We want a tugger robot of our own for the rental fleet: a battery AGV that follows magnetic tape on the floor (30 to 50 mm wide) and tows a loaded hand pallet truck, 1,000 kg in all. Customers are small warehouses and assembly shops that take one for a season. They bang units about, never read the manual and lend us whatever pallet trucks they have, so we can't modify the trucks. Their steering columns are 46 to 64 mm thick, just above 200 mm steering wheels. We expect to build about 200 robots a year.

It should cruise at 40 m/min or better, for two hours of steady towing between charges. The floors are indoor concrete, sometimes dusty, with humps and dips up to 8 mm, and some sites have a 2 degree ramp. Tape bends go down to 1 m radius with a truck on, and 500 mm running empty. It only has to follow the tape forwards. Keep it no wider than the trucks, 550 mm, under 1.2 m long without the towing gear, and under 700 mm high so that people can see over it. We deliver by van with a tail lift, so stay below 200 kg.

A worker can hook the truck on at the start, but at the far end the robot has to let go by itself and drive on. It works among people, so it must stop for anyone in its way; ISO 3691-4 applies. When one dies in an aisle, the customer's staff must be able to free the truck and push the robot aside without tools or power. Our own people need to reach fuses, batteries and drives quickly between rentals.

---

**What the load asks of the floor**

I budget 150 kg for the robot, but my piece-by-piece sum comes to about 199 kg, so I calculate with 1,199 kg for the train. With rolling resistance of 0.03, cruising takes 1,199 x 9.81 x 0.03 = 353 N. Starting at 0.15 m/s² takes 533 N. The 2 degree ramp takes 1,199 x 9.81 x (0.035 + 0.03) = 765 N, and a start on it 944 N. A snatch on the drawbar is put at 1,100 N.

A light robot must therefore find 765 N of grip, and 944 N to start on the slope. Weight would be the easy answer, but the tail lift caps it. Grip decides the layout.

**One swivelling pair of wheels, with fixed wheels at the tail**

A single steered drive wheel needs a steering motor and puts all the pull through one tyre. Two drive wheels fixed to the body need free castors at the tail, and a truck pulling sideways 536 mm behind the drive axle would then steer the robot.

I put both drive wheels in a unit that swivels about x = 500 mm from the tail. Their speed difference turns it, so steering needs no motor. Two fixed wheels at x = 45 hold the tail, only 81 mm ahead of the hitch pin, and two castors carry the nose. The wheelbase is 455 mm, so a 500 mm bend needs asin(455/500) = 66 degrees of the swivel's 90.

**Getting weight onto the drive wheels**

Two coil springs press the unit down. Wire of 4.5 mm, a mean diameter of 37.5 and six coils give 13.2 N/mm. They are 103 mm long free and 60.5 fitted. With 0.5 mm of tyre squash they push 2 x 13.2 x 42 = 1,109 N, and the unit's own weight adds about 250 N: some 1,360 N on the floor. Springs of 92 mm would leave 1,070 N, and with it too little grip for the ramp.

Stiffer springs would lift the nose. With the centre of mass estimated at x = 447, the body leaves its castors at 199 x 9.81 x 0.402 / 0.455 = 1,725 N, and the drawbar's pull, 167 mm up, takes from that. Six steel plates in the nose, 33 kg together, push the limit up that far; with 8 kg it would be 1,320 N, less than the drive unit's 1,360 N.

Polyurethane tyres at friction 0.55 would grip 748 N, too little for the ramp. Natural rubber at 0.7 on clean, dry concrete gives 952 N. The tread is 6 mm thick, moulded onto a cast iron core with grooves and dimples that key it.

**Following a bad floor**

A guide block slides 10 mm up and down on two ground posts in dry PTFE-lined bushes. The carriage rocks 3 degrees on the block about a fore-and-aft axis, which allows a 14 mm step between the wheels, so both keep equal load. On a rigid carriage the lower wheel would lose its share of the grip.

The swivel is a bolted crossed roller ring. Full traction tilts it with 952 N x 0.224 m = 213 N m. With the traction itself and the springs' push, that makes 952 + 2 x 213 / 0.085 + 0.44 x 1,109 = 6,450 N equivalent, against 29.5 kN static. An encoder geared 60:40 turns 270 degrees over the full swing, so an absolute single-turn type never repeats a reading.

**Two motors in 420 mm of body**

Each gearmotor is 195 mm long. Two in line between 40 mm wide wheels would need 470 mm. I lay them side by side, one ahead of the axle and one behind, and drive each wheel by a 1:1 06B chain. Both sides then share every part.

A 400 W, 3,000 rpm motor gives 1.27 N m. Through 30:1 at 0.84 efficiency that is 32 N m at 100 rpm, or 427 N a wheel and 853 N together. A 150 mm wheel then runs at 47 m/min. At the 60 N m peak the chain pulls 60 / 0.0259 = 2.3 kN, against a breaking load of 8.9 kN.

**Holding any truck, and letting go**

A two-part collar with V jaws clamps the column, at 220 to 240 mm above the floor. Its arm is 12 mm thick and passes between the steering wheels. A drawbar ends in an eye, and a 20 mm vertical pin comes down through it.

Flared jaws and a V guide the eye in, and a proximity sensor confirms it before the pin moves. A worm motor turns a crank of 25 mm throw, which lifts the pin 50 mm in 3 s. At 3.5 N m it pushes 140 N at mid-stroke, before friction. Raised, the pin's tip stands 4 mm inside the upper jaw, clear of the eye. A latch with a solenoid would be quicker, but the crank's dead centres and the worm hold the pin at both ends without current.

With the power gone, a ball lock pin between drawbar and arm pulls out by hand. A latching lever on each motor releases its brake.

**Stopping for people**

A safety scanner looks forward at 140 mm height, over a rubber safety edge. The brakes bite after about 0.15 s. Their 1 N m each makes 2 x 1 x 30 / 0.075 = 800 N at the wheels, less than the tyres grip on a clean floor; on dust the wheels lock. On the level, 800 N slows 1,199 kg at 0.67 m/s², so from 47 m/min it stops in 0.12 + 0.46 = 0.6 m, inside a 2 m field. A separate speed monitor selects the field. A safety relay drops the contactors, disables the drivers and cuts the brakes' supply, so that their springs clamp. There are stop buttons at the fascia and facing the hitch.

**A body cut from sheet**

At 200 a year I want no press tools. Side plates of 4 mm S235 and inner plates of 3 to 8 mm are laser-cut and welded; tabs and slots place most of the inner ones. The deck's bearing seat is milled after welding, because heat would pull it out of flat. Covers are made of 2 mm DC01 sheet. Drive axles, posts and housings are turned from C45. Only the wheel needs a pattern and a mould.

Bought in are gearmotors, chains, bearings, castors, rear wheels, batteries, sensors and safety units; the controller board is our own.

**Power and cables**

Two 12 V, 75 Ah batteries sit low at the tail. Cruising takes 353 N x 0.785 m/s / 0.65 = 426 W, and the electronics at most the 120 W of their converter: 546 W. If 65 % of 1,800 Wh is usable, that lasts 2.1 hours.

Contactors and fuses hang on the far side of a bulkhead, away from battery gas, and cables cross it through sealed glands. Motor and sensor cables rise through the swivel's 42 mm bore in a free loop. They have plugs below, so the whole carriage comes out downward.

**Assembly and service**

The frame is welded, milled and painted. The slewing ring and swivel plate go in from below, the encoder from above, then the bench-built carriage from below, jacked up against its springs' 860 N with the frame strapped down, as that is more than it weighs. In service a jack must hold the carriage before its end screws are drawn. Support wheels, scanner, ballast and hitch follow, then electrics, batteries and covers. Fuses have their own hatch in the left side.

**Check against the brief**

- 1,000 kg on the level: met by calculation on a clean floor; 533 N needed, 952 N of grip. On dust, at friction 0.42, the 571 N that remain are enough to start as well. With the drive wheels in a dip there, 483 N are left, and the start must be gentler, at 0.1 m/s² or less.
- 2 degree ramp: to be tested, and possible only when clean and dry. The climb takes 765 N. The tyres' 1,360 x 0.7 = 952 N barely passes the 944 N of a start on the slope, so grip and castor load there are still to be tested. On dust grip is 571 N and it is missed: can customers keep ramps swept? Until 1,000 kg has been tested there and the speed monitor holds 20 m/min, the load must stay at 700 kg going down a dusty ramp.
- Humps and dips of 8 mm: met one at a time, with 10 mm of travel. A hump adds 211 N to the drive wheels, which under tow lifts the castors a few millimetres for a moment. An 8 mm dip costs 211 N of wheel load, which leaves (1,360 - 211) x 0.7 = 804 N of grip: enough for the 765 N of the climb, but a start on the slope must then be gentler, at (804 - 765) / 1,199 = 0.03 m/s² or less; to be tested.
- Speed: met, 47 m/min. Two hours: 2.1 by calculation, a thin margin that ageing batteries will use up; to be tested. We measure them between rentals: below 93 % of their capacity the robot is set to 40 m/min, where 482 W lasts two hours on 82 %; below that they are replaced.
- Bends: the geometry is met, a safely held speed is missed. At 1 m radius the drawbar stands about 21 degrees aside, and the robot must slow to an estimated 9 m/min so that a stop doesn't shove the tail out. Tags before the bend ask for that, but nothing measures that angle directly, and past a missed tag nothing holds the limit. Switches on the hitch must see the drawbar swing aside and make the speed monitor hold it. The model doesn't have them, and that holds up its release. To be worked out are a place where they see the drawbar through its 9 mm of play up and down and no incoming eye hits them, two channels to the monitor, and sealed ways for their cables, as the hitch gland is full. The springs take load off the fixed wheels that steady the tail, so angle and speed must be tested too.
- Size: met. Length is 1,080 mm, height 633 mm over the antenna, and width 455 mm with both castors swung outward.
- Mass: about 199 kg with drawbar and collar, over my budget, and the cables' estimated 1.5 kg take it just over 200. Drawbar and collar, about 1.7 kg, must therefore come off before the tail lift, which leaves about 199 kg, barely within 200; to be weighed with all cables in.
- Letting go by itself: drawn, but not yet shown. The 140 N at mid-stroke must overcome the pin's friction in its bushes and in the eye. That friction has to be worked out for a truck's pull, then tested with a truck pulling on the pin.
- Dead robot: the truck comes free by hand once its pull is off the lock pin; on a ramp the loaded truck keeps pulling, and once freed it can roll away. A picture sign on the hitch cover, above the pin, shows the pallet being lowered to the floor first; then only the empty truck is left to hold. Reaching the brake levers with the drive unit turned, and the pushing force, are to be tested.
- Stopping for people: met by calculation on the level, in 0.6 m on a clean floor and 0.9 m on dust with the drive wheels in a dip, within the 2 m field. Before a ramp it must slow to 20 m/min. Down a dusty one, (571 - 412) / 1,199 = 0.13 m/s² then stops 1,000 kg in 0.5 m, but 1 m in a dip. A 1 m field would leave nothing to spare there, so the speed monitor keeps the 2 m field down to 10 m/min, where even a dip needs only 0.26 m; to be tested on a dusty ramp with 1,000 kg. Past a missed tag nothing holds the 20 m/min: from 47 m/min 1,000 kg would take 2.4 m there, more than the field, while 700 kg takes 1.7 m even in a dip. So the load stays at 700 kg there until the speed monitor holds that limit too. The scanner looks only ahead, so the robot never reverses by itself.
- ISO 3691-4: to be tested.
- Borrowed trucks: the jaws take columns of 46 to 64 mm and sit 20 mm above 200 mm wheels; their hold in a snatch is to be tested.
- Following the tape: to be tested.
- Knocks from customers: open; nose, scanner and hitch need a bump test.
- Service access: fuses, batteries and carriage can each be reached separately; times to be tested.

The battery lid will be sat on. With 100 kg in the middle of one rib alone, 98 N m over the 332 mm³ of a 15 mm box tube would be 295 MPa, above yield. The ribs are therefore solid 15 mm bars: over 563 mm³ it is 174 MPa, below yield. As a seat the lid still needs a test.

design.py (build123d, millimetres) builds the pieces and their assembly, and ends with product, the parts list, where each made piece names the folder of its shop programs. Its other words: bodies: what moves as one, the first standing still; joins: how the copies of a body hold; joints: a tree, each at 0 in the pose drawn; stops: copies that meet at the end of a range; loops: pins that close a linkage; couples: gears, screws, belts and cables; rolls: how it runs on the floor; springs: their two ends; cables: drawn only; order: each copy with the way it comes from, and how far; show: about six seconds of the product at work; along: threaded on before the wire is fixed; yearly: how many are made in a year; spec: the ratings, loads, sizes and flows of such a product; drives: what moves each axis. Part 1 of 5:

FILE: design.py
"""Tape-guided tugger AGV: a welded body on two castors and two fixed wheels, pulled by a sprung, rocking and swivelling two-wheel drive unit."""

import math

from build123d import *


# Body: x runs forward from the tail, y to the left
WIDTH, HEIGHT, SILL = 420, 625, 28
SIDE_T, COVER_T, WALL_T = 4, 2, 4  # side plates, covers, inner walls
INNER = WIDTH / 2 - SIDE_T  # half the width between the side plates
COVER_HALF = INNER - 0.5  # half the width of a cover that lies between them
LID_Z, CONSOLE_X = 362, 395  # top of the battery lid, back of the console
SWIVEL_X = 500
ARCH_Z, ARCH_FOOT, ARCH_CROWN = 148, 131, 85  # the arch that the drive unit swings through: height, half widths
CASTOR_X, CASTOR_Y = 812, 160
NOTCH_Z, NOTCH_HALF = 86, 70  # the notch that a castor swings through
CHIN_Z, CHIN_T, CHIN_TIP, CHIN_R = 100, 8, 962, 475
CHIN_TOP, CHIN_CENTRE = CHIN_Z + CHIN_T, CHIN_TIP - CHIN_R
SKIRT_ANGLE = math.degrees(math.asin(INNER / CHIN_R))
SIDE_OUTLINE = [  # x, z, corner radius
    (0, SILL, 4), (SWIVEL_X - ARCH_FOOT, SILL, 8), (SWIVEL_X - ARCH_CROWN, ARCH_Z, 15), (SWIVEL_X + ARCH_CROWN, ARCH_Z, 15), (SWIVEL_X + ARCH_FOOT, SILL, 8),
    (CASTOR_X - NOTCH_HALF, SILL, 4), (CASTOR_X - NOTCH_HALF, NOTCH_Z, 12), (CASTOR_X + NOTCH_HALF, NOTCH_Z, 12), (CASTOR_X + NOTCH_HALF, SILL, 4),
    (917, SILL, 4), (917, CHIN_TOP, 4), (886, CHIN_TOP, 6), (909, 172, 20), (927, 282, 8), (828, 297, 8), (746, HEIGHT, 24),
    (CONSOLE_X, HEIGHT, 4), (CONSOLE_X, LID_Z, 3), (0, LID_Z, 4),
]
PLUG_AT, PLUG_HOLE = (378, 151), 25  # service hole in each side
SOCKET_AT, SOCKET_PLATE, SOCKET_SCREWS, SOCKET_BODY = (508, 196), (62, 84), (48, 56), 34  # charging socket, right side

# Inside of the frame
REAR_T, FLOOR_T, DECK_T = 6, 3, 8
FLOOR_Z, FLOOR_END = 129, 305  # underside and front face of the battery floor
FLOOR_WINDOW, FLOOR_WINDOW_X = (186, 140), 190  # keeps the tail light; each battery stands on the rim of one, and shuts it
DECK_Z, DECK_END = 229, 720  # underside and front edge of the main deck
DECK_TOP = DECK_Z + DECK_T
BULKHEAD_X, BULKHEAD_TOP = CONSOLE_X + COVER_T, 400
LEAD_GLANDS, HITCH_GLAND = [(-45, 300), (45, 300)], (178, 264)  # y, z: every cable leaves the battery bay through a sealed gland
TAB, TAB_Y, TAB_PLAY = 40, 110, 0.2  # tabs and slots that set the inner plates for welding
FLOOR_SLOT = 4  # the narrowest that the laser cuts in the rear plate; the floor's tabs are welded against its lower edge
THROAT_X, THROAT_TOP = 852, 182  # the wall behind the scanner
CHIN_WAYS, DECK_WAY, WAY = [(745, 0), (745, -74)], (SOCKET_AT[0], -150), 20  # cable holes
RAIL_LEG, RAIL_T, RAIL_HOLE_X, RAIL_HOLE_Y = 30, 4, 18, 170  # cross rails of angle steel
TOP_RAIL_X, STOP_RAIL_Z, FASCIA_RAIL_UP = 675, 232, 75  # the last backs the fascia, under the stop button
REAR_AXLE_X, REAR_WHEEL_Y, CHEEK_T, CHEEK_W = 45, 140, 6, 70  # far back, so that the batteries weigh on the drive wheels
TAIL_ARCH_W, TAIL_ARCH_Z, WINDOW_R = 380, 120, 10  # the rear plate is open under the floor, where the rear wheels pass it
BAY_VENT, BAY_VENT_Y, BAY_VENT_ZS = (90, 6), 140, (150, 165, 180, 290, 305)  # air for the batteries
TUBE_D, TUBE_BORE = 14.97, 10.5  # axle tube of a rear wheel

# Covers and nose
KNEE = Vector(822, 0, 293)  # where the fascia's slope meets its shelf
LEAN, FALL = 14, 9  # the slope from upright, the shelf from level
SLOPE_L, SHELF_L = 297, 140
NOSE_R, NOSE_H = 545, 96
NOSE_ANGLE = math.degrees(math.asin(COVER_HALF / NOSE_R))
NOSE_SCREWS = [(-130, 152), (130, 152)]  # y, z
FASCIA_LUG, FASCIA_LUG_T, FASCIA_SCREW = (30, 24), 6, (281, 14)  # the screw: up the slope, behind its face
SCREEN_UP, SCREEN, SCREEN_CUT, SCREEN_SCREWS = 172, (134, 98), (110, 84), (121, 70)
CONTROL_Y, CONTROL_ROWS, CONTROL_HOLE = 128, (137, 195), 22.3  # 22 mm devices to IEC 60947-5-1
BEACON_OUT, BEACON_D, BEACON_H, BEACON_THREAD = 76, 68, 44, 64
MARKER_ANGLE, MARKER_DOWN, MARKER = 17.5, 48, (58, 30)
HOOD_FOOT, HOOD_R, SEAM = 350, 16, 1.5
HOOD_BACK_SCREWS = [(y, 382) for y in (-RAIL_HOLE_Y, 0, RAIL_HOLE_Y)]
HOOD_VENT, HOOD_VENT_Y, HOOD_VENT_Z = (70, 5), 90, 555
TAIL_STOP_AT, ENABLE_AT, ENABLE_HOLE = (0, 578), (165, 578), 16.2  # y, z on the hood's back: a stop button that faces the hitch, and the enabling switch
PULL_AT, PULL_CUT = (580, 162), (68, 36)  # flush pulls in the hood
ANTENNA_AT = (615, 0)
LID_END, LID_SKIRT, LID_SIDE_SCREW = 392, 50, (344, 326)
LID_REAR_SCREWS = [(-150, 338), (150, 338)]
LID_RIB, LID_RIB_L, LID_RIB_XS = 15, 400, (103, 235, 382)  # solid bars that keep the lid off the battery poles under a sitter
COVER_LEDGE, LID_LEDGE_XS, HOOD_LEDGE_Y = (30, 10, 6), (30, 370), 117  # lid and hood stand on these with their holes in line
LID_GRIP, LID_GRIP_Y, LID_GRIP_Z = (40, 18), 112, 342  # finger slots at the back
LID_VENT, LID_VENT_XS, LID_VENT_YS = (70, 6), (55, 169, 308), (176, 188)  # gas leaves the top of each bay between the ribs, beside the left battery
HATCH_AT, HATCH, FUSE_COVER, FUSE_COVER_SCREWS = (445, 323), (72, 110), (84, 142), (56, 126)  # the fuses are changed through the left side
EDGE_Z, EDGE_H, EDGE_DEPTH, EDGE_CHAMBER, EDGE_ANGLE = 75, 48, 43, 24, 23  # the bumper's rubber edge, which gives by the depth of its chamber
CARRIER_T, CARRIER_H, CARRIER_ANGLE, CARRIER_SCREWS, EDGE_LEAD = 4, 28, 22, (-19, -6.5, 6.5, 19), -10  # angles round the chin
SCANNER_X, SCANNER_TOP, SCANNER, SCANNER_H = 905, 168, (80, 80), 95  # a compact safety scanner; its scan plane lies 140 above the floor
SCANNER_BASE, SCANNER_BAND, SCANNER_WINDOW = 47, 12, 70  # heights of its base and of the band above; the window's diameter
SCANNER_Z, SCANNER_PLAY, SCANNER_SCREWS = SCANNER_TOP - SCANNER_H, 2, (54, 54)  # its base is sunk through the chin plate
TRAY_L, TRAY_W, TRAY_FLANGE, TRAY_SCREWS = 70, 92, 22, (44, 120)  # and stands on a tray under it
READER_X, READER, READER_SCREWS, READER_DROP = 815, (90, 110), (70, 90), 30  # RFID reader

# Swivel and suspension
SWIVEL_RANGE, TRAVEL, ROCK = 90, 10, 3
SWIVEL_T, SWIVEL_R, SWIVEL_PILOT, TOOLING_PCD = 12, 85, 50, 140
SLEW_RECESS, RING_SCREW_SINK = 2.5, 5.5  # the slewing ring's seat in the deck; counterbores, so that the springs sit flat
FINGER_L, FINGER_W = 112, 24
BUFFER_Y, BUFFER_D, BUFFER_L, SLEEVE_D, SLEEVE_WALL, SLEEVE_L = 100, 30, 22, 20, 5.5, 38
MODULE, RING_TEETH, PINION_TEETH, FACE, BACKLASH = 1.5, 60, 40, 7, 0.15
RING_FOOT, RING_SEAT, RING_BORE, RING_PILOT_L = 2, 78, 42, 4
RING_H = FACE + 2 * RING_FOOT
ENCODER_X = MODULE * (RING_TEETH + PINION_TEETH) / 2
ENCODER_SHAFT, ENCODER_PILOT, ENCODER_SCREWS = 6, 16, 46
PINION_HUB, PINION_L, PINION_SCREW_Z = 22, 20, 15
DECK_OPENING = 92
POST_PCD, POST_ANGLE = 96, -30
POST_D, POST_HEAD, POST_SINK, POST_THREAD = 19.85, 29.98, 4, 20  # the stem's play of 0.15 takes up the errors of both posts and their seats
SLIDER_L, SLIDER_W, SLIDER_H, SLIDER_Z = 116, 80, 90, 37  # the guide block, which slides on the posts
SLIDER_TOP, POST_FOOT = SLIDER_Z + SLIDER_H, SLIDER_Z - TRAVEL
GUIDE_BUSH = (20, 23, 20)  # ISO 3547, lined with PTFE: it runs dry
GUIDE_W, GUIDE_T, GUIDE_HOLE, GUIDE_TAP = 100, 6, 22, 16  # the guide plate on the block: spring seat, and stop for travel and rocking
GUIDE_SCREWS = [(44, 24), (0, -28), (-44, -24), (0, 28)]
SPRING_Z = SLIDER_TOP + GUIDE_T
SPRING_D, SPRING_WIRE, SPRING_COILS, SPRING_FREE = 42, 4.5, 6, 103  # their preload gives the drive wheels their grip
BALLAST, BALLAST_T, BALLAST_PLATES, BALLAST_X = (89, 400), 20, 6, 804  # a stack on the chin plate, which the springs and the drawbar's pull work against
BALLAST_BOLTS, BALLAST_BOLT_L = 172, 140
ROCKER_BUSH, ROCKER_FLANGE, ROCKER_FLANGE_T, ROCKER_FLOAT = (16, 18, 12), 24, 1, 0.2  # ISO 3547, lined with PTFE
ROCKER_X, ROCKER_T = SLIDER_L / 2 + ROCKER_FLANGE_T + ROCKER_FLOAT, 12  # the rocker plates' inner faces
ROCKER_PIN_D, ROCKER_PIN_SEAT, ROCKER_PIN_L, ROCKER_PIN_IN = 15.96, 16.04, 37, 24
ROCKER_COLLAR, ROCKER_COLLAR_T, ROCKER_SINK_D = 19.8, 3, 20  # both pins are pressed into one bore, until their collars lie flush
ROCKER_SCREW_YS, ROCKER_DOWEL_Y, ROCKER_TAP, ROCKER_REAM = (-28, 38), 5, 17, 12  # above the axle; one dowel at each end, so that no pitch has to match
WASHER_D, WASHER_T = 30, 6
RELIEF_W, RELIEF_DEPTH = 2, 0.3  # where a ground diameter meets its shoulder

# One drive, measured from its axle: x towards its motor, y up, z outward from the middle
WHEEL_D, WHEEL_W, TRACK, TREAD_T = 150, 40, 280, 6
AXLE_Z = WHEEL_D / 2
PLATE_IN, PLATE_T = 80, 10
PLATE_OUT = PLATE_IN + PLATE_T
PLATE_BACK, PLATE_FRONT, PLATE_LOW, PLATE_HIGH = 74, 168, 50, 55
GEARHEAD, GEARHEAD_L, GEARHEAD_PCD, GEAR_RATIO, TENSION = 90, 60, 104, 30, 3
SHAFT_OPENING, MOTOR_L, MOTOR_CAP_D, MOTOR_CAP_L = 50, 95, 66, 40
MOTOR_ENCODER_D, MOTOR_ENCODER_L = 48, 10  # in the motor's end shield, for the speed monitor
LEVER_L, LEVER_W, LEVER_H, LEVER_STEM, LEVER_TURN, LEVER_PEG, LEVER_PEG_R = 28, 6, 12, 10, 90, 5, 20  # hand release of the brake, reached through the arch
CHAIN_PLANE = 107
BEARING_BORE, BEARING_OD, BEARING_W = 20, 47, 14  # 6204
HOUSING_D, HOUSING_FLANGE, HOUSING_FLANGE_T, HOUSING_PCD, HOUSING_LIP, HOUSING_LIP_BORE = 56, 88, 8, 70, 4, 41
HOUSING_L, COLLAR_D, COLLAR_L, CIRCLIP_SLOT, CIRCLIP_LAND = 54, 26, 16, 2, 4
HOUSING_Z = PLATE_OUT + HOUSING_FLANGE_T - HOUSING_L
BEARING_ZS = (HOUSING_Z + HOUSING_LIP, HOUSING_Z + HOUSING_LIP + BEARING_W + COLLAR_L)
HUB_END, CORE_DISH, CORE_HOLES, CORE_HOLE_PCD = 156, 112, 20, 80
ANCHOR_W, ANCHOR_DEPTH, ANCHOR_ZS, DIMPLE_D, DIMPLES = 6, 2, (9, 31), 12, 4  # the tyre is keyed into the rim: grooves against side force, dimples against torque
AXLE_L, AXLE_THREAD = HUB_END - 1 - BEARING_ZS[0], 18
AXLE_SEAT, AXLE_NECK = 20.01, 19.98  # k5 for the bearings; a slip fit for spacer, sprocket and wheel
KEY_W, KEY_L, KEY_DEPTH, KEY_Z = 6, 45, 3.5, 130  # DIN 6885 A
GUARD_T, GUARD_OUT, GUARD_SCREWS = 1.5, 123, (100, 134)
BRACKET_T, BRACKET_W, BRACKET_X, BRACKET_SCREW_X, BRACKET_SCREW_Y = 3, 60, 175, 82, 20  # carries the tape sensor
SHIELD_Z, SHIELD_H = 37, 45  # the bracket's wide foot screens the sensor from the motor's field, and ends well above its sensing face
TAPE_SENSOR, TAPE_Z, TAPE_SCREW_Z, TAPE_PLUG_Y = (17, 100, 36), 25, 49, -40  # its corners swing 12 inside the body's width, and pass the arch's edges by 35 or more
LANE_Z = SPRING_Z + 9  # the cables' way from the motors to the swivel's bore

# Hitch
PIN_X, PIN_D, PIN_Z, PIN_L, PIN_FLATS, PIN_FLAT_L, THROW = -36, 19.95, 138, 124, 12, 32, 25
PIN_SCREWS = (238, 254)
BLOCK_L, BLOCK_W, BLOCK_Z, BLOCK_H = 70, 80, 140, 84
JAW_Z, JAW_GAP, JAW_BACK, PIN_BUSH = 160, 24, 10, (20, 26, 20)
FLARE, FLARE_ANGLE = 8, 30  # both jaws open towards the mouth, and take an eye that comes 12 high or low
VEE_T, VEE_GAP, VEE_PLAY, VEE_SCREW_Y, VEE_TAP = 20, 20, 0.2, 28, 12  # two guides form a V that brings an eye from 15 aside under the pin
EYE_SENSOR_Z, EYE_SENSOR_D = JAW_Z + JAW_GAP / 2, 12  # range 6: the eye stands 0.7 from it in the V, and 3 when it pulls on the pin
BLOCK_SCREWS, BLOCK_THREAD = [(y, z) for y in (-26, 26) for z in (150, 210)], 20
CRANK_Z, CRANK_HUB, CRANK_W, CRANK_T, CRANK_PRESS = 300, 26, 18, 12, 0.05
BUSH_BORE, BUSH_SEAT, BUSH_PRESS = 16, 22, 0.06  # pressed in, the crank bush's bore closes by 0.05
CRANK_BUSH, CRANK_FLOAT = (5.5, 30, 9), 0.5  # seat length, flange diameter and length; end float on each side of the crank
CRANK_GAP = CRANK_BUSH[2] + CRANK_FLOAT  # from the rear plate
JOURNAL_D, JOURNAL_L, JOURNAL_PLAY = 15.9, 24, 0.1  # the motor shaft lies loose in the journal, and takes no side force
YOKE_T, YOKE_W, YOKE_H, YOKE_SLOT = 8, 80, 24, 8.1
SWITCH_R, SWITCH_D, SWITCH_L, SWITCH_GAP = 28, 8, 30, 1  # the two end switches, from the crank's axis; their thread sets the gap
HITCH_COVER_W, HITCH_COVER_Z, HITCH_COVER_TOP, HITCH_COVER_SCREWS = 92, 194, 345, [(-25, 205), (25, 205)]  # it hugs the block, and keeps fingers from the crank
SIGN, SIGN_Z = (76, 100), 275  # on the cover's back: lower the pallet before you draw the lock pin
BAR_L, BAR_W, BAR_T, NECK_W, NECK_L, YAW = 134, 29.5, 15, 20, 60, 70  # the length is from the eye to the hinge
EYE, EYE_SEAT, EYE_R = 24, 27, 21
FORK_GAP, FORK_ROOT, FORK_END, HINGE_HOLE = 13, 15, 12, 8.1
ARM_L, ARM_T, ARM_LAP, JAW_LIP, LIP_L = 110, 12, 10, 12, 36  # the collar's arm: from the hinge to the collar's face; its lap on the collar; its two lips
DROOP, RISE = 2, 10  # the drawbar's pitch between those lips: uncoupled, its eye hangs 5 low
COLLAR_Z, COLLAR_T = 220, 20  # above a pallet truck's steering wheels of 200
COLLAR_VEE, COLLAR_DEPTH, COLLAR_MOUTH, COLLAR_BACK = 120, 26, 66, 46  # V jaws for columns of 46 to 64; without one they close
EAR_Y, EAR_L, EAR_W = 44, 20, 20

# Batteries and electrics
BATTERY, BATTERY_X, BATTERY_POST, BATTERY_POSTS = (258, 168, 208), 169, 7, (95, 45)  # 12 V 75 Ah, M6 terminals
BATTERY_Y, BATTERY_Z = BATTERY[1] / 2 + 1, FLOOR_Z + FLOOR_T
BATTERY_TOP = BATTERY_Z + BATTERY[2]
SPACER_LEG, SPACER_T, SPACER_L, SPACER_SCREWS, SPACER_Z, SPACER_HOLE = 35, 5, 240, 196, 170, 20  # battery guides of angle steel
CLAMP_W, CLAMP_T, CLAMP_L, ROD_L = 30, 5, 400, 215
ROD_Y, SPACER_FOOT = INNER - SPACER_HOLE, SPACER_Z - SPACER_HOLE
DRIVER_AT, DRIVER, DRIVER_SCREWS = (630, 140), (150, 97, 45), (138, 70)
CONTACTOR_AT, CONTACTOR_SCREWS, CONTACTOR_STUDS, CONTACTOR_H = [(20, 344), (-55, 344)], 54, 24, 62  # y, z: contactors and fuses hang on the console's side of the bulkhead, away from the batteries' gas
FUSE_AT, CHARGE_FUSE_AT, FUSE_SCREWS, FUSE_STUDS, FUSE_H = (140, 344), (140, 306), 104, 64, 32
GLAND_D, GLAND_PITCH, GLAND_THREAD, GLAND_HEX, GLAND_H, GLAND_CIRCLE = 20, 1.5, 8, 25, 27, 8  # the last is that of the five holes in the hitch gland's seal
RESISTOR_AT, RESISTOR_SCREWS, RESISTOR_H = (460, 95), 72, 22
BUS_AT, BUS_SCREWS, BUS_H = (466, -130), 104, 36
ISOLATOR_AT, ISOLATOR_SCREWS, ISOLATOR_SINK, ISOLATOR_HOLE = (520, 340), 48, 12, 44  # sunk in the left side
DRIVER_PLUG_X, DRIVER_PLUG_PITCH, SAFE_PLUG_X = DRIVER_AT[0] - 46, 23, DRIVER_AT[0] - 26
GRIP_HOLE, GRIP_Z, GRIP_BACK, GRIP_SCREWS = 14, 296, 34, (48, 16)  # brackets that grip the motor cables over the drivers' plugs
TAPE_WAY = (578, -125)  # where the shelf grips the tape sensor's cable
SPEAKER_AT, SPEAKER_SCREWS = (560, 520), 70
SHELF_Z, SHELF_X, SHELF_END, SHELF_HALF, SHELF_RIM = 420, 408, 690, 202, 18
SHELF_TOP = SHELF_Z + COVER_T
SHELF_RAILS = (SHELF_X, SHELF_END - RAIL_LEG)
SHELF_WAYS, SHELF_WAY = [(470, 162), (470, -162), (625, 150), (625, -150)], 40
DIN_X, DIN_L, DIN_SCREWS = 465, 240, 210  # top-hat rail 35 x 7.5, IEC 60715
DIN_UNITS = {"Safety relay": (-78, 67.5, 112), "Speed monitor": (-32.5, 22.5, 112), "Radio": (0, 32, 100), "Converter": (50, 40, 100)}  # y, width, height
BOARD_X, BOARD, BOARD_T, BOARD_SCREWS = 590, (130, 190), 1.6, (88, 140)
BOARD_PLUGS = {  # the plugs along the controller board's edges: x, y on the board
    "start": (56, -70), "right lamp": (56, -50), "scanner": (56, -30), "screen": (56, -10), "beacon": (56, 10), "left lamp": (56, 30), "selector": (56, 50), "reset": (56, 70),
    "right driver": (-36, -86), "tape": (-12, -86), "encoder": (12, -86), "reader": (36, -86),
    "left driver": (-36, 86), "hitch motor": (-14, 86), "pin down": (4, 86), "pin up": (22, 86), "speaker": (40, 86),
    "relay": (-56, -70), "radio": (-56, -27), "supply": (-56, 50), "eye": (-56, 70),
}

LEAD_IN = 0.5  # chamfer at the mouth of a seat
EDGE_BREAK = 0.3  # on the laser-cut edges that a hand meets: side and rear plates are chamfered, other large blanks brushed and small pieces tumbled

# Standard fasteners, by thread
PITCH = {3: 0.5, 4: 0.7, 5: 0.8, 6: 1, 8: 1.25, 10: 1.5}
CLEAR = {3: 3.4, 4: 4.5, 5: 5.5, 6: 6.6, 8: 9, 10: 11, 12: 13.5}
LOOSE = {4: 5.5, 6: 7.5}  # holes that take up the tolerance of the welded frame
CAP_HEAD = {3: (5.5, 2.5), 4: (7, 3), 5: (8.5, 4), 6: (10, 5), 8: (13, 6), 10: (16, 8)}  # diameter, key
BUTTON_HEAD = {4: (7.6, 2.2, 2.5), 5: (9.5, 2.75, 3), 6: (10.5, 3.3, 4), 8: (14, 4.4, 5)}  # diameter, height, key
SUNK_HEAD, SUNK_KEY = 2.24, {4: 2.5, 6: 4, 8: 5, 10: 6}
HEXAGON = {6: (10, 4, 5.2), 8: (13, 5.3, 6.8), 10: (16, 6.4, 8.4), 12: (18, 7.5, 10.8)}  # across flats, head, nut
CLINCH = {4: (5.4, 7.9, 2), 6: (8.7, 11, 4)}  # shank, body, height
STANDOFF_D, STANDOFF_L = 4.2, 10  # self-clinching, M3

# Sprocket 06B-1
SPROCKET_PITCH = 9.525  # chain pitch
SPROCKET_ROLLER = 6.35  # chain roller diameter
SPROCKET_N = 17  # teeth
SPROCKET_T = 5.3  # tooth width
SPROCKET_PCD = 51.84  # pitch diameter
SPROCKET_OD = 55.8  # diameter over the tips
SPROCKET_BORE = 20  # bore
SPROCKET_HUB = 40  # hub diameter
SPROCKET_L = 25  # overall length, teeth and hub
SPROCKET_KEY = 6  # keyway width; 0 for a pilot bore
SPROCKET_KEY_TOP = 12.8  # keyway's floor from the bore's axis
SPROCKET_SCREW = 6  # set screw thread; 0 for a pilot bore

# Roller chain 06B-1
CHAIN_PITCH = SPROCKET_PITCH  # pitch
CHAIN_LINKS = 42  # length in pitches, an even number
CHAIN_ROLLER = SPROCKET_ROLLER  # roller diameter
CHAIN_B1 = 5.72  # width between the inner plates
CHAIN_B2 = 8.53  # width over an inner link
CHAIN_PIN = 3.28  # pin diameter
CHAIN_PIN_L = 13.5  # pin length: width over the whole chain
CHAIN_H = 8.26  # plate height
CHAIN_WAIST = CHAIN_H  # plate height in its middle; H where the plates are straight
CHAIN_ROWS = [0]  # middle of each row of rollers
CHAIN_PLATES = [[-4.84, 1.05], [4.84, 1.05]]  # outer plates: middle and thickness of each
CHAIN_N1 = SPROCKET_N  # teeth of sprocket 1
CHAIN_N2 = SPROCKET_N  # teeth of sprocket 2
CHAIN_C = (CHAIN_LINKS - CHAIN_N1) * CHAIN_PITCH / 2  # distance between the sprockets' axes

# Swivel castor
CASTOR_D = 75  # wheel diameter
CASTOR_W = 25  # tread width
CASTOR_H = 100  # total height, floor to plate top
CASTOR_PL = 77  # plate length
CASTOR_PW = 67  # plate width
CASTOR_PT = 2.5  # plate thickness
CASTOR_HX = 61.5  # bolt holes apart, along the plate's length
CASTOR_HY = 51.5  # bolt holes apart, along its width
CASTOR_HOLE = 8.2  # bolt hole
CASTOR_OFF = 30  # axle behind the swivel axis
CASTOR_HUB = 32  # hub length, between the fork's legs
CASTOR_AXLE = 8  # axle bolt
CASTOR_T = 2.5  # fork sheet thickness
CASTOR_RACE = 50  # diameter of the swivel bearing
CASTOR_RH = 9  # height of the swivel bearing

# Rear wheel
REAR_D = 125  # diameter over the tread
REAR_W = 40  # tread width
REAR_HUB = 50  # hub length over the bearings' inner rings, between the fork's cheeks
REAR_BORE = 15  # bearings' bore, for the axle
REAR_SEAT = 35  # bearings' outside diameter
REAR_WIDE = 11  # width of one bearing
REAR_BOSS = 45  # hub diameter
REAR_RIM = 105  # diameter under the tread
REAR_WALL = 5.6  # thickness of web, ribs and rim
REAR_RIBS = 6  # ribs a side

# Slewing ring, a bolted crossed roller bearing
SLEW_D = 55  # bore
SLEW_OD = 120  # outer diameter
SLEW_B = 15  # width
SLEW_PITCH = 85  # rollers' circle
SLEW_ROLLER = 6.0  # roller diameter, about
SLEW_N = 8  # holes in each ring
SLEW_PCI = 65  # inner ring's holes' circle
SLEW_TH = 5  # inner ring's thread, right through
SLEW_PCO = 105  # outer ring's holes' circle
SLEW_HOLE = 5.5  # outer ring's screw hole
SLEW_HEAD = 9.5  # counterbore diameter
SLEW_SINK = 5.4  # counterbore depth

# Hitch motor
WORM_BOX_L = 58  # gearbox length
WORM_BOX_W = 40  # gearbox width
WORM_BOX_H = 33  # gearbox height
WORM_END = 18  # from the shaft to the gearbox's far end
WORM_MOTOR = 31.5  # motor diameter
WORM_MOTOR_L = 52  # motor length
WORM_SHAFT = 8  # output shaft's diameter
WORM_OUT = 15  # shaft beyond the mounting face
WORM_FLAT = 7  # shaft across its flat
WORM_FLAT_L = 12  # length of the flat
WORM_BACK = 0  # shaft beyond the other side (0 = one shaft end)
WORM_BOSS = 13  # diameter of the bush round the shaft
WORM_BOSS_H = 1  # height of that bush
WORM_HX = 48  # fixing holes, along the gearbox
WORM_HY = 30  # fixing holes, across
WORM_SCREW = 4  # fixing thread, metric coarse
WORM_DEEP = 6  # depth of the thread

# Emergency stop
STOP_D = 22  # threaded body in the hole
STOP_COLLAR = 29.5  # collar diameter
STOP_COLLAR_H = 11  # collar height
STOP_HEAD = 40  # mushroom head diameter
STOP_HEAD_H = 19  # head height
STOP_RISE = 39  # head's top above the panel, without a key
STOP_TRAVEL = 5  # travel to the latch
STOP_KEY_D = 0  # lock barrel in the head, 0 for twist release
STOP_PANEL = 2  # panel thickness that it is drawn for
STOP_MAX_PANEL = 5  # thickest panel
STOP_NUT = 29  # fixing ring diameter
STOP_NUT_H = 6  # fixing ring height
STOP_DEEP = 47  # depth behind the panel's front, without solder tabs
STOP_BLOCK_W = 10  # width of one contact block
STOP_BLOCK_L = 38  # length of the contact blocks
STOP_BLOCKS = 2  # contact blocks side by side
STOP_SCREW = 5.5  # head of a terminal screw, turned from behind (0: solder tabs)
STOP_TERM_W = 0  # solder tab's width (0: screw terminals)
STOP_TERM_T = 0  # solder tab's thickness
STOP_TERM_L = 0  # solder tab's length

# Lit push button
BUTTON_BEZEL = 29.5  # bezel diameter
BUTTON_BEZEL_H = 11  # bezel height
BUTTON_THREAD = 22  # barrel thread, major diameter
BUTTON_BUTTON = 22.5  # button diameter
BUTTON_RAISE = 0  # button's top above the bezel
BUTTON_TRAVEL = 4  # button travel
BUTTON_PANEL = 2  # panel thickness for which the nut is drawn
BUTTON_BLOCKS = [-10, 0]  # x of each contact block's middle
BUTTON_BLOCK_L = 40  # contact block length, along y
BUTTON_DEPTH = 52  # depth behind the panel's front

# Key selector switch
SELECTOR_BEZEL = 30  # bezel diameter
SELECTOR_RIM = 9  # bezel height above the panel
SELECTOR_FACE = 19  # diameter of the turning part in the bezel
SELECTOR_TALL = 42  # highest point above the panel
SELECTOR_DRAWN = 45
SELECTOR_PANEL = 2  # panel thickness that the nut is drawn for
SELECTOR_BLOCKS = 2  # contact blocks, side by side
SELECTOR_DEPTH = 45  # depth behind the panel's front, without wires

# Enabling switch
ENABLE_D = 16  # barrel thread, major diameter
ENABLE_BEZEL = 22  # bezel diameter
ENABLE_BEZEL_H = 4  # bezel height
ENABLE_RISE = 18  # top of the rubber button above the panel
ENABLE_NUT_H = 4  # fixing ring height
ENABLE_DEPTH = 28  # depth behind the panel's front

# Bore circlip DIN 472
CIRCLIP_T = 1.75  # ring thickness
CIRCLIP_LUG = 6.4  # height of the lugs, across the ring
CIRCLIP_B = 4.4  # ring's width opposite the gap
CIRCLIP_HOLE = 2.5  # plier holes
CIRCLIP_GROOVE = 49.5  # groove diameter
CIRCLIP_GAP = 7.3  # gap between the lugs, fitted

# Shoulder screw ISO 7379
SHOULDER_D = 8  # shoulder diameter, h8
SHOULDER_L = 10  # shoulder length, +0.25 / 0
SHOULDER_M = 6  # thread, major diameter
SHOULDER_PITCH = 1  # thread pitch
SHOULDER_B = 11  # thread length below the shoulder, neck included
SHOULDER_NECK = 4.58  # neck diameter between thread and shoulder
SHOULDER_NECKW = 2.6  # neck length, without thread
SHOULDER_RELIEF = 2  # grinding relief under the head, where the shoulder doesn't guide
SHOULDER_HEAD = 13  # head diameter
SHOULDER_K = 5.5  # head height
SHOULDER_HEX = 4  # hexagon socket, across flats
SHOULDER_SOCKET = 3.3  # socket depth

# Flanged socket screw
FLANGED_D = 8  # thread, major diameter
FLANGED_L = 25  # length under the flange
FLANGED_DC = 17  # flange diameter
FLANGED_EDGE = 1.5  # flange thickness

# Ball lock pin
LOCK_D = 8  # pin diameter
LOCK_GRIP = 30  # grip length, shoulder to balls
LOCK_TIP = 8  # length past the grip
LOCK_BALL = 3  # ball diameter
LOCK_OVER = 9.5  # across the balls, locked
LOCK_SHOULDER = 12  # shoulder diameter
LOCK_ST = 2.5  # shoulder thickness
LOCK_HL = 40  # handle length
LOCK_HW = 15  # handle width
LOCK_HH = 15  # handle height
LOCK_BUTTON = 8  # button diameter
LOCK_TRAVEL = 3  # button travel

# Ring terminal
LUG_HOLE = 6.4  # hole in the palm
LUG_B = 12  # palm width
LUG_T = 2.0  # palm thickness
LUG_L = 30  # length overall
LUG_TUBE = 7.5  # tube diameter
LUG_INNER = 5.5  # tube bore
LUG_BARREL = 11  # tube length for the crimp

# Sizes that follow from the bought parts
SPROCKET_Z = CHAIN_PLANE - SPROCKET_T / 2
SPACER_RING_L = SPROCKET_Z - BEARING_ZS[1] - BEARING_W
CORE_D, CORE_Z = WHEEL_D - 2 * TREAD_T, (TRACK - WHEEL_W) / 2
CORE_HUB = (SPROCKET_Z + SPROCKET_L - CORE_Z, HUB_END - CORE_Z)  # the hub's two faces
SLEW_Z = DECK_Z + SLEW_RECESS - SLEW_B
SWIVEL_Z = SLEW_Z - RING_H - SWIVEL_T
SPRING_L = SWIVEL_Z - SPRING_Z
POST_L, POST_SHOULDER = SWIVEL_Z + POST_SINK - POST_FOOT, SPRING_Z + TRAVEL - POST_FOOT
BOARD_Z = SHELF_Z + STANDOFF_L
WALL_X = BULKHEAD_X + WALL_T  # the bulkhead's face towards the console

UP, DOWN, FORE, AFT, LEFT, RIGHT = (0, 0, 1), (0, 0, -1), (1, 0, 0), (-1, 0, 0), (0, 1, 0), (0, -1, 0)
ON, UNDER = (Align.CENTER, Align.CENTER, Align.MIN), (Align.CENTER, Align.CENTER, Align.MAX)


def sin(degrees):
    return math.sin(math.radians(degrees))


def cos(degrees):
    return math.cos(math.radians(degrees))


# The fascia's two faces, about the knee
SLOPE = Plane((0, 0, 0), x_dir=LEFT, z_dir=(cos(LEAN), 0, sin(LEAN)))
SHELF = Plane((0, 0, 0), x_dir=(cos(FALL), 0, -sin(FALL)), z_dir=(sin(FALL), 0, cos(FALL)))
FASCIA_SCREW_AT = KNEE + SLOPE.from_local_coords((0, FASCIA_SCREW[0], -FASCIA_SCREW[1]))


def grid(dx, dy, at=(0, 0)):
    """The corners of a rectangle; a side of 0 gives a pair."""
    return [(at[0] + x, at[1] + y) for x in sorted({-dx / 2, dx / 2}) for y in sorted({-dy / 2, dy / 2})]


def circle(d, count, start=0, at=(0, 0)):
    return [(at[0] + d / 2 * cos(start + 360 * k / count), at[1] + d / 2 * sin(start + 360 * k / count)) for k in range(count)]


def outline(corners):
    """A polygon of (x, y) or (x, y, corner radius)."""
    with BuildSketch() as sketch:
        with BuildLine():
            Polyline([c[:2] for c in corners], close=True)
        make_face()
        for c in corners:
            if len(c) > 2:
                fillet(sketch.vertices().sort_by_distance((*c[:2], 0))[0], c[2])
    return sketch.sketch


def bent(points, t, radii=None):
    """The section of a bent sheet: one face follows the points and the metal lies on their left. The inner radius is t unless given."""
    points = [Vector(p) for p in points]
    ways = [(b - a).normalized() for a, b in zip(points, points[1:])]
    lefts = [Vector(-w.Y, w.X) for w in ways]
    this, other = [points[0]], [points[0] + lefts[0] * t]
    this_r, other_r = [()], [()]
    for k, r in enumerate(radii or [t] * (len(points) - 2)):
        outside = ways[k].cross(ways[k + 1]).Z > 0
        this.append(points[k + 1])
        other.append(points[k + 1] + (lefts[k] + lefts[k + 1]) * (t / (1 + lefts[k].dot(lefts[k + 1]))))
        this_r.append((r + t if outside else r,))
        other_r.append((r if outside else r + t,))
    corners = this + [points[-1], points[-1] + lefts[-1] * t] + other[::-1]
    return outline([(p.X, p.Y, *r) for p, r in zip(corners, this_r + [(), ()] + other_r[::-1])])


def half_section(*points):
    """A turned piece's section, as (diameter, z)."""
    return Plane.XZ * outline([(d / 2, z) for d, z in points])


def discs(*groups):
    """Round holes in groups of (diameter, places)."""
    with BuildSketch() as sketch:
        for d, places in groups:
            with Locations(*places):
                Circle(d / 2)
    return sketch.sketch


def mouths(part, d, z):
    """The rims of the holes of one diameter, at one height."""
    return [e for e in part.edges().filter_by(GeomType.CIRCLE) if abs(2 * e.radius - d) < 0.001 and abs(e.arc_center.Z - z) < 0.001]


def device_hole():
    """The 22.3 hole with its key notch."""
    with BuildSketch() as sketch:
        Circle(CONTROL_HOLE / 2)
        Rectangle(3.2, 13, align=(Align.CENTER, Align.MIN))
    return sketch.sketch


def rolled_strip(outer, t, height, half_angle):
    """A strip rolled about z, from z = 0 up, its middle on +x."""
    with BuildPart() as strip:
        revolve(Rot(0, 0, -half_angle) * half_section((2 * (outer - t), 0), (2 * outer, 0), (2 * outer, height), (2 * (outer - t), height)), Axis.Z, 2 * half_angle)
    return strip.part


def radial(angle, radius, z):
    """A place on a round wall, its z pointing outward and its x along the wall."""
    return Plane((radius * cos(angle), radius * sin(angle), z), x_dir=(-sin(angle), cos(angle), 0), z_dir=(cos(angle), sin(angle), 0)).location


def spur_gear(teeth):
    """Involute teeth of 20 degrees, one of them on +x."""
    pitch = MODULE * teeth / 2
    base, tip, root = pitch * cos(20), pitch + MODULE, pitch - 1.25 * MODULE
    involute = lambda r: math.degrees(math.tan(math.acos(base / max(r, base))) - math.acos(base / max(r, base)))
    half = lambda r: 90 / teeth - math.degrees(BACKLASH / 2 / pitch) + involute(pitch) - involute(r)
    at = lambda r, a: (r * cos(a), r * sin(a))
    with BuildSketch() as gear:
        with BuildLine():
            for a in [360 * k / teeth for k in range(teeth)]:
                ThreePointArc([at(r, a - half(r)) for r in (root, pitch, tip)])
                Line(at(tip, a - half(tip)), at(tip, a + half(tip)))
                ThreePointArc([at(r, a + half(r)) for r in (tip, pitch, root)])
                Line(at(root, a + half(root)), at(root, a + 360 / teeth - half(root)))
        make_face()
    return gear.sketch


# The welded frame


def tabs(width, depth, at):
    """A pair of tabs, or of slots for them, on both sides of the middle; they lie side by side along x."""
    with BuildSketch() as sketch:
        with Locations(*grid(2 * TAB_Y, 0, (0, at))):
            Rectangle(width, depth)
    return sketch.sketch


def slots(t, at):
    return tabs(TAB + 2 * TAB_PLAY, t + 2 * TAB_PLAY, at)


SIDE_GUIDE_HOLES, SIDE_COVER_HOLES = grid(SPACER_SCREWS, 0, (BATTERY_X, SPACER_Z)), [LID_SIDE_SCREW, (FASCIA_SCREW_AT.X, FASCIA_SCREW_AT.Z)]


def side_holes():
    """The holes that both side plates have."""
    return discs((CLEAR[5], SIDE_GUIDE_HOLES), (LOOSE[6], SIDE_COVER_HOLES), (PLUG_HOLE, [PLUG_AT]))


def make_right_side():
    with BuildPart() as side:
        extrude(outline(SIDE_OUTLINE), SIDE_T, dir=UP)
        extrude(side_holes(), SIDE_T, mode=Mode.SUBTRACT)
        extrude(discs((SOCKET_BODY + 2, [SOCKET_AT]), (4, grid(*SOCKET_SCREWS, SOCKET_AT))), SIDE_T, mode=Mode.SUBTRACT)
    return side.part


FUSE_COVER_HOLES = grid(*FUSE_COVER_SCREWS, HATCH_AT)


def make_left_side():
    with BuildPart() as side:
        extrude(outline(SIDE_OUTLINE), SIDE_T, dir=UP)
        extrude(side_holes(), SIDE_T, mode=Mode.SUBTRACT)
        extrude(discs((ISOLATOR_HOLE, [ISOLATOR_AT]), (CLEAR[4], grid(ISOLATOR_SCREWS, ISOLATOR_SCREWS, ISOLATOR_AT))), SIDE_T, mode=Mode.SUBTRACT)  # isolator
        extrude(discs((4, grid(SPEAKER_SCREWS, SPEAKER_SCREWS, SPEAKER_AT) + FUSE_COVER_HOLES)), SIDE_T, mode=Mode.SUBTRACT)
        with BuildSketch():  # sound slots and fuse hatch
            with Locations(SPEAKER_AT):
                with GridLocations(0, 11, 1, 5):
                    SlotOverall(50, 5)
            with Locations(HATCH_AT):
                RectangleRounded(*HATCH, 8)
        extrude(amount=SIDE_T, mode=Mode.SUBTRACT)
    return side.part


WORM_SCREWS = grid(WORM_HX, WORM_HY, (WORM_BOX_L / 2 - WORM_END, CRANK_Z))  # y, z on the rear plate
SWITCHES = grid(0, 2 * SWITCH_R, (0, CRANK_Z))
CHEEK_YS = [side * (REAR_WHEEL_Y + way * (REAR_HUB + CHEEK_T) / 2) for side in (-1, 1) for way in (-1, 1)]


def make_rear_plate():
    with BuildPart() as plate:
        with Locations((0, (SILL + LID_Z) / 2)):
            Box(2 * INNER, LID_Z - SILL, REAR_T, align=ON)
        extrude(discs((CLEAR[10], BLOCK_SCREWS), (LOOSE[6], LID_REAR_SCREWS), (BUSH_SEAT, [(0, CRANK_Z)]), (SWITCH_D, SWITCHES), (EYE_SENSOR_D, [(0, EYE_SENSOR_Z)])), REAR_T, mode=Mode.SUBTRACT)
        with BuildSketch():
            with Locations(*[p for z in BAY_VENT_ZS for p in grid(2 * BAY_VENT_Y, 0, (0, z))]):
                SlotOverall(*BAY_VENT)
            with Locations(*grid(2 * LID_GRIP_Y, 0, (0, LID_Z))):
                RectangleRounded(LID_GRIP[0], 2 * (LID_Z - LID_GRIP_Z) + LID_GRIP[1], 8)
            add(slots(FLOOR_SLOT, FLOOR_Z + FLOOR_SLOT / 2))
            with Locations((0, SILL)):
                RectangleRounded(TAIL_ARCH_W, 2 * (TAIL_ARCH_Z - SILL), WINDOW_R)
        extrude(amount=REAR_T, mode=Mode.SUBTRACT)
        with Locations(Plane.YX):
            with Locations(*[(z, y) for y, z in WORM_SCREWS]):
                CounterSinkHole(CLEAR[4] / 2, SUNK_HEAD * 2, counter_sink_angle=90)
    return plate.part


def make_battery_floor():
    with BuildPart() as floor:
        extrude(Plane.XZ * bent([(REAR_T, 0), (FLOOR_END, 0), (FLOOR_END, DECK_TOP - FLOOR_Z)], FLOOR_T), INNER, both=True)
        extrude(Plane.YZ * tabs(TAB, FLOOR_T, FLOOR_T / 2), REAR_T)
        extrude(Plane.YZ.offset(FLOOR_END) * tabs(TAB + 2 * TAB_PLAY, 2 * DECK_T, DECK_TOP - FLOOR_Z), -FLOOR_T, mode=Mode.SUBTRACT)
        with Locations(*[(REAR_AXLE_X, y) for y in CHEEK_YS]):
            Box(TAB + 2 * TAB_PLAY, CHEEK_T + 2 * TAB_PLAY, FLOOR_T, align=ON, mode=Mode.SUBTRACT)
        with BuildSketch():
            with Locations(*grid(0, 2 * BATTERY_Y, (FLOOR_WINDOW_X, 0))):
                RectangleRounded(*FLOOR_WINDOW, WINDOW_R)
        extrude(amount=FLOOR_T, mode=Mode.SUBTRACT)
    return floor.part


def make_wheel_cheek():
    drop = FLOOR_Z - REAR_D / 2
    with BuildPart() as cheek:
        extrude(outline([(-18, -18, 14), (18, -18, 14), (CHEEK_W / 2, drop), (-CHEEK_W / 2, drop)]), CHEEK_T)
        with Locations((0, drop + FLOOR_T / 2)):
            Box(TAB, FLOOR_T, CHEEK_T, align=ON)
        Hole(TUBE_BORE / 2)
    return cheek.part


BUFFERS = grid(0, 2 * BUFFER_Y, (SWIVEL_X + (FINGER_W + BUFFER_D) / 2, 0))
DRIVERS = grid(0, 2 * DRIVER_AT[1], (DRIVER_AT[0], 0))
DRIVER_HOLES = [p for at in DRIVERS for p in grid(*DRIVER_SCREWS, at)]
BUS_HOLES = grid(0, BUS_SCREWS, BUS_AT) + grid(0, RESISTOR_SCREWS, RESISTOR_AT)
SWITCHGEAR_HOLES = [p for span, places in ((CONTACTOR_SCREWS, CONTACTOR_AT), (FUSE_SCREWS, [FUSE_AT, CHARGE_FUSE_AT])) for at in places for p in grid(span, 0, at)]  # y, z
GRIPS = grid(0, 2 * (DRIVER_AT[1] - DRIVER_PLUG_PITCH), (DRIVER_PLUG_X, 0))
GRIP_HOLES = [p for x, y in GRIPS for p in grid(0, GRIP_SCREWS[1], (x - GRIP_SCREWS[0], y))]
ENCODER_HOLES = grid(0, ENCODER_SCREWS, (SWIVEL_X + ENCODER_X, 0))
SLEW_HOLES = circle(SLEW_PCO, SLEW_N, 180 / SLEW_N, (SWIVEL_X, 0))

def make_main_deck():
    with BuildPart() as deck:
        with Locations(((FLOOR_END + DECK_END) / 2, 0)):
            Box(DECK_END - FLOOR_END, 2 * INNER, DECK_T, align=ON)
        for x, t in ((FLOOR_END - FLOOR_T, FLOOR_T), (DECK_END, SIDE_T)):
            extrude(Plane.YZ.offset(x) * tabs(TAB, DECK_T, DECK_T / 2), t)
        extrude(discs((DECK_OPENING, [(SWIVEL_X, 0)]), (ENCODER_PILOT, [(SWIVEL_X + ENCODER_X, 0)]), (WAY, [DECK_WAY])), DECK_T, mode=Mode.SUBTRACT)
        extrude(discs((SLEW_OD, [(SWIVEL_X, 0)])), SLEW_RECESS, mode=Mode.SUBTRACT)  # H7: it centres the slewing ring on a flat face
        chamfer(mouths(deck, SLEW_OD, 0), LEAD_IN)
        extrude(discs((5, SLEW_HOLES), (8, BUFFERS), (4, DRIVER_HOLES + BUS_HOLES + ENCODER_HOLES + GRIP_HOLES)), DECK_T, mode=Mode.SUBTRACT)
    return deck.part


def make_front_bulkhead():
    with BuildPart() as wall:
        Box(2 * INNER, DECK_TOP - CHIN_TOP, SIDE_T, align=(Align.CENTER, Align.MIN, Align.MIN))
        extrude(tabs(TAB, CHIN_T, -CHIN_T / 2), SIDE_T)
        extrude(tabs(TAB + 2 * TAB_PLAY, 2 * DECK_T, DECK_TOP - CHIN_TOP), SIDE_T, mode=Mode.SUBTRACT)
    return wall.part


def make_console_bulkhead():
    with BuildPart() as wall:
        with Locations((0, (DECK_TOP + BULKHEAD_TOP) / 2)):
            Box(2 * INNER, BULKHEAD_TOP - DECK_TOP, WALL_T, align=ON)
        extrude(discs((GLAND_D, [*LEAD_GLANDS, HITCH_GLAND]), (4, HOOD_BACK_SCREWS + SWITCHGEAR_HOLES)), WALL_T, mode=Mode.SUBTRACT)
    return wall.part


CASTORS = grid(0, 2 * CASTOR_Y, (CASTOR_X, 0))
CASTOR_HOLES = [p for at in CASTORS for p in grid(CASTOR_HY, CASTOR_HX, at)]
TRAY_HOLES, READER_HOLES = grid(*TRAY_SCREWS, (SCANNER_X, 0)), grid(*READER_SCREWS, (READER_X, 0))
BALLAST_HOLES = grid(0, BALLAST_BOLTS, (BALLAST_X, 0))


def make_chin_plate():
    with BuildPart() as plate:
        with Locations((CHIN_CENTRE, 0)):
            Cylinder(CHIN_R, CHIN_T, align=ON)
        with Locations((DECK_END, 0)):
            Box(CHIN_R, 2 * INNER, CHIN_T, align=(Align.MIN, Align.CENTER, Align.MIN), mode=Mode.INTERSECT)
        extrude(discs((8, CASTOR_HOLES + BALLAST_HOLES), (4, READER_HOLES + TRAY_HOLES), (WAY, CHIN_WAYS)), CHIN_T, mode=Mode.SUBTRACT)
        with BuildSketch():
            with Locations((SCANNER_X, 0)):
                RectangleRounded(*[side + 2 * SCANNER_PLAY for side in SCANNER], 8)
        extrude(amount=CHIN_T, mode=Mode.SUBTRACT)
        extrude(Plane.YZ.offset(DECK_END) * slots(CHIN_T, CHIN_T / 2), SIDE_T, mode=Mode.SUBTRACT)
    return plate.part


def make_chin_skirt():
    with BuildPart() as skirt:
        add(rolled_strip(CHIN_R, WALL_T, CHIN_Z - SILL, SKIRT_ANGLE))
        with Locations(*[radial(a, CHIN_R, EDGE_Z - SILL) for a in CARRIER_SCREWS]):
            Hole(LOOSE[4] / 2, 2 * WALL_T)
        with Locations(radial(EDGE_LEAD, CHIN_R, EDGE_Z - SILL)):
            Hole(5, 2 * WALL_T)
    return skirt.part


def make_throat_plate():
    with BuildPart() as wall:
        with Locations((0, (CHIN_TOP + THROAT_TOP) / 2)):
            Box(2 * INNER, THROAT_TOP - CHIN_TOP, WALL_T, align=ON)
        extrude(discs((4, NOSE_SCREWS)), WALL_T, mode=Mode.SUBTRACT)
    return wall.part


def make_cross_rail():
    with BuildPart() as rail:
        extrude(Plane.XZ * outline([(0, 0), (RAIL_LEG, 0), (RAIL_LEG, RAIL_T), (RAIL_T, RAIL_T), (RAIL_T, RAIL_LEG), (0, RAIL_LEG)]), INNER, both=True)
        extrude(discs((4, grid(0, 2 * RAIL_HOLE_Y, (RAIL_HOLE_X, 0)))), RAIL_T, mode=Mode.SUBTRACT)
    return rail.part


def make_cover_ledge():
    with BuildPart() as ledge:
        Box(*COVER_LEDGE, align=(Align.CENTER, Align.MAX, Align.MIN))
    return ledge.part


# Covers and nose

HOOD_TOP_SCREWS = grid(0, 2 * RAIL_HOLE_Y, (TOP_RAIL_X + RAIL_HOLE_X, 0))
PULLS = grid(0, 2 * PULL_AT[1], (PULL_AT[0], 0))


def make_hood():
    lip, brow = KNEE + SLOPE.y_dir * (SLOPE_L + SEAM), KNEE + SLOPE.y_dir * ((HEIGHT - KNEE.Z) / cos(LEAN))
    with BuildPart() as hood:
        extrude(Plane.XZ * bent([(lip.X, lip.Z), (brow.X, HEIGHT), (CONSOLE_X, HEIGHT), (CONSOLE_X, HOOD_FOOT)], COVER_T, [HOOD_R, COVER_T]), COVER_HALF, both=True)
        with BuildSketch(Plane.XY.offset(HEIGHT)):
            add(discs((LOOSE[4], HOOD_TOP_SCREWS), (12.5, [ANTENNA_AT])))
            with Locations(*PULLS):
                RectangleRounded(*PULL_CUT, 3)
        extrude(amount=-COVER_T, mode=Mode.SUBTRACT)
        with BuildSketch(Plane.YZ.offset(CONSOLE_X)):
            add(discs((LOOSE[4], HOOD_BACK_SCREWS), (ENABLE_HOLE, [ENABLE_AT])))
            with Locations(TAIL_STOP_AT):
                add(device_hole())
            with Locations((0, HOOD_VENT_Z)):
                with GridLocations(2 * HOOD_VENT_Y, 14, 2, 6):
                    SlotOverall(*HOOD_VENT)
        extrude(amount=COVER_T, mode=Mode.SUBTRACT)
    return hood.part


def make_battery_lid():
    bend, shank = 2 * COVER_T, CLINCH[6][0]
    with BuildPart() as lid:
        extrude(Plane.YZ.offset(REAR_T + bend + 1) * bent([(COVER_HALF, -LID_SKIRT), (COVER_HALF, 0), (-COVER_HALF, 0), (-COVER_HALF, -LID_SKIRT)], COVER_T), LID_END - REAR_T - bend - 1, dir=FORE)
        extrude(Plane.XZ * bent([(REAR_T + 20, 0), (REAR_T, 0), (REAR_T, -36)], COVER_T), COVER_HALF - bend - 1, both=True)
        extrude(Plane.XZ * discs((shank, [(LID_SIDE_SCREW[0], LID_SIDE_SCREW[1] - LID_Z)])), INNER, both=True, mode=Mode.SUBTRACT)
        extrude(Plane.YZ.offset(REAR_T) * discs((shank, [(y, z - LID_Z) for y, z in LID_REAR_SCREWS])), COVER_T, mode=Mode.SUBTRACT)
        with BuildSketch(Plane.YZ.offset(REAR_T)):
            with Locations(*grid(2 * LID_GRIP_Y, 0, (0, LID_GRIP_Z - LID_Z))):
                SlotOverall(*LID_GRIP)
            with Locations((0, -36)):  # clears the upper end switch
                RectangleRounded(24, 24, 5)
        extrude(amount=COVER_T, mode=Mode.SUBTRACT)
        with BuildSketch():
            with Locations(*[(x, y) for x in LID_VENT_XS for y in LID_VENT_YS]):
                SlotOverall(*LID_VENT)
        extrude(amount=-COVER_T, mode=Mode.SUBTRACT)
    return lid.part


def make_fuse_cover():
    with BuildPart() as cover:
        with BuildSketch():
            RectangleRounded(*FUSE_COVER, 8)
            add(discs((CLEAR[4], grid(*FUSE_COVER_SCREWS))), mode=Mode.SUBTRACT)
        extrude(amount=COVER_T)
    return cover.part


def make_lid_rib():
    with BuildPart() as rib:
        Box(LID_RIB, LID_RIB_L, LID_RIB)
    return rib.part


def nose_round(radius):
    """The nose's bow, as a drum square to the shelf."""
    return SHELF * Pos(SHELF_L - NOSE_R, 0) * Cylinder(radius, 4 * SLOPE_L, rotation=(0, 0, 180), mode=Mode.PRIVATE)


def make_fascia():
    top, tip = SLOPE.y_dir * SLOPE_L, SHELF.x_dir * (SHELF_L + 1)
    with BuildPart() as fascia:
        extrude(Plane.XZ * bent([(tip.X, tip.Z), (0, 0), (top.X, top.Z)], COVER_T), COVER_HALF, both=True)
        add(nose_round(NOSE_R), mode=Mode.INTERSECT)
        with BuildSketch(SLOPE):
            with Locations((0, SCREEN_UP)):
                RectangleRounded(*SCREEN_CUT, 2)
            add(discs((CLEAR[3], grid(*SCREEN_SCREWS, (0, SCREEN_UP)))))
            with Locations(*[(y, up) for y in (-CONTROL_Y, CONTROL_Y) for up in CONTROL_ROWS]):
                add(device_hole())
        extrude(amount=-COVER_T, mode=Mode.SUBTRACT)
        extrude(SHELF * discs((CONTROL_HOLE, [(BEACON_OUT, 0)])), -COVER_T, mode=Mode.SUBTRACT)
    return fascia.part


def make_nose_front():
    with BuildPart() as front:
        add(rolled_strip(NOSE_R, COVER_T, NOSE_H - COVER_T, NOSE_ANGLE))
        with Locations(*[radial(a, NOSE_R, NOSE_H - MARKER_DOWN) for a in (-MARKER_ANGLE, MARKER_ANGLE)]):
            Hole(6.25, 2 * COVER_T)
    return front.part


def make_nose_floor():
    back = THROAT_X + WALL_T - KNEE.X
    under = lambda x: (x, -NOSE_H / cos(FALL) - x * sin(FALL) / cos(FALL))
    with BuildPart() as floor:
        over = [(x + COVER_T * sin(FALL), z + COVER_T * cos(FALL)) for x, z in (under(SHELF_L), under(back - COVER_T * sin(FALL)))]
        extrude(Plane.XZ * bent([*over, (back, NOSE_SCREWS[0][1] - 12 - KNEE.Z)], COVER_T), COVER_HALF - 1, both=True)
        add(nose_round(NOSE_R - COVER_T), mode=Mode.INTERSECT)
        extrude(Plane.YZ.offset(back) * discs((LOOSE[4], [(y, z - KNEE.Z) for y, z in NOSE_SCREWS])), COVER_T, mode=Mode.SUBTRACT)
    return floor.part


def make_fascia_lug():
    with BuildPart() as lug:
        Box(*FASCIA_LUG, FASCIA_LUG_T, align=ON)
        Hole(3)
    return lug.part


def make_bumper_carrier():
    with BuildPart() as carrier:
        add(rolled_strip(CHIN_R + CARRIER_T, CARRIER_T, CARRIER_H, CARRIER_ANGLE))
        with Locations(*[radial(a, CHIN_R + CARRIER_T, CARRIER_H / 2) for a in CARRIER_SCREWS]):
            Hole(2, 2 * CARRIER_T)
        with Locations(radial(EDGE_LEAD, CHIN_R + CARRIER_T, CARRIER_H / 2)):
            Hole(5, 2 * CARRIER_T)
    return carrier.part


def make_scanner_tray():
    wall, rim, top = TRAY_W / 2, TRAY_W / 2 + COVER_T + TRAY_FLANGE, CHIN_Z - SCANNER_Z
    with BuildPart() as tray:
        extrude(Plane.YZ * bent([(rim, top), (wall, top), (wall, 0), (-wall, 0), (-wall, top), (-rim, top)], COVER_T), TRAY_L / 2, both=True)
        extrude(discs((CLEAR[4], grid(*SCANNER_SCREWS))), -COVER_T, mode=Mode.SUBTRACT)
        extrude(Plane.XY.offset(top) * discs((LOOSE[4], grid(*TRAY_SCREWS))), -COVER_T, mode=Mode.SUBTRACT)
    return tray.part


# Swivel and suspension

POSTS = circle(POST_PCD, 2, POST_ANGLE)
RING_TURN = POST_ANGLE + 180 / SLEW_N
RING_HOLES, TOOLING_HOLES = circle(SLEW_PCI, SLEW_N, RING_TURN), circle(TOOLING_PCD, 4, POST_ANGLE + 45)


def make_swivel_plate():
    with BuildPart() as plate:
        with BuildSketch() as sketch:
            Circle(SWIVEL_R)
            with Locations((-FINGER_L / 2, 0)):
                RectangleRounded(FINGER_L, FINGER_W, 4)
            fillet([v for v in sketch.vertices() if abs(Vector(v).length - SWIVEL_R) < 0.01 and v.X < 0], 4)
        extrude(amount=SWIVEL_T)
        extrude(discs((SWIVEL_PILOT, [(0, 0)]), (CLEAR[5], RING_HOLES), (CLEAR[6], TOOLING_HOLES)), SWIVEL_T, mode=Mode.SUBTRACT)
        extrude(discs((SLEW_HEAD, RING_HOLES)), RING_SCREW_SINK, mode=Mode.SUBTRACT)
        extrude(discs((round(POST_HEAD), POSTS)), POST_SINK, mode=Mode.SUBTRACT)
        chamfer(mouths(plate, round(POST_HEAD), 0), LEAD_IN)
        with Locations(*[(x, y, SWIVEL_T) for x, y in POSTS]):
            CounterSinkHole(CLEAR[10] / 2, SUNK_HEAD * 5, counter_sink_angle=90)
    return plate.part


RING_TIP, PINION_TIP = MODULE * (RING_TEETH + 2), MODULE * (PINION_TEETH + 2)
RING_PILOTS = (SWIVEL_PILOT - 0.04, SLEW_D - 0.04)
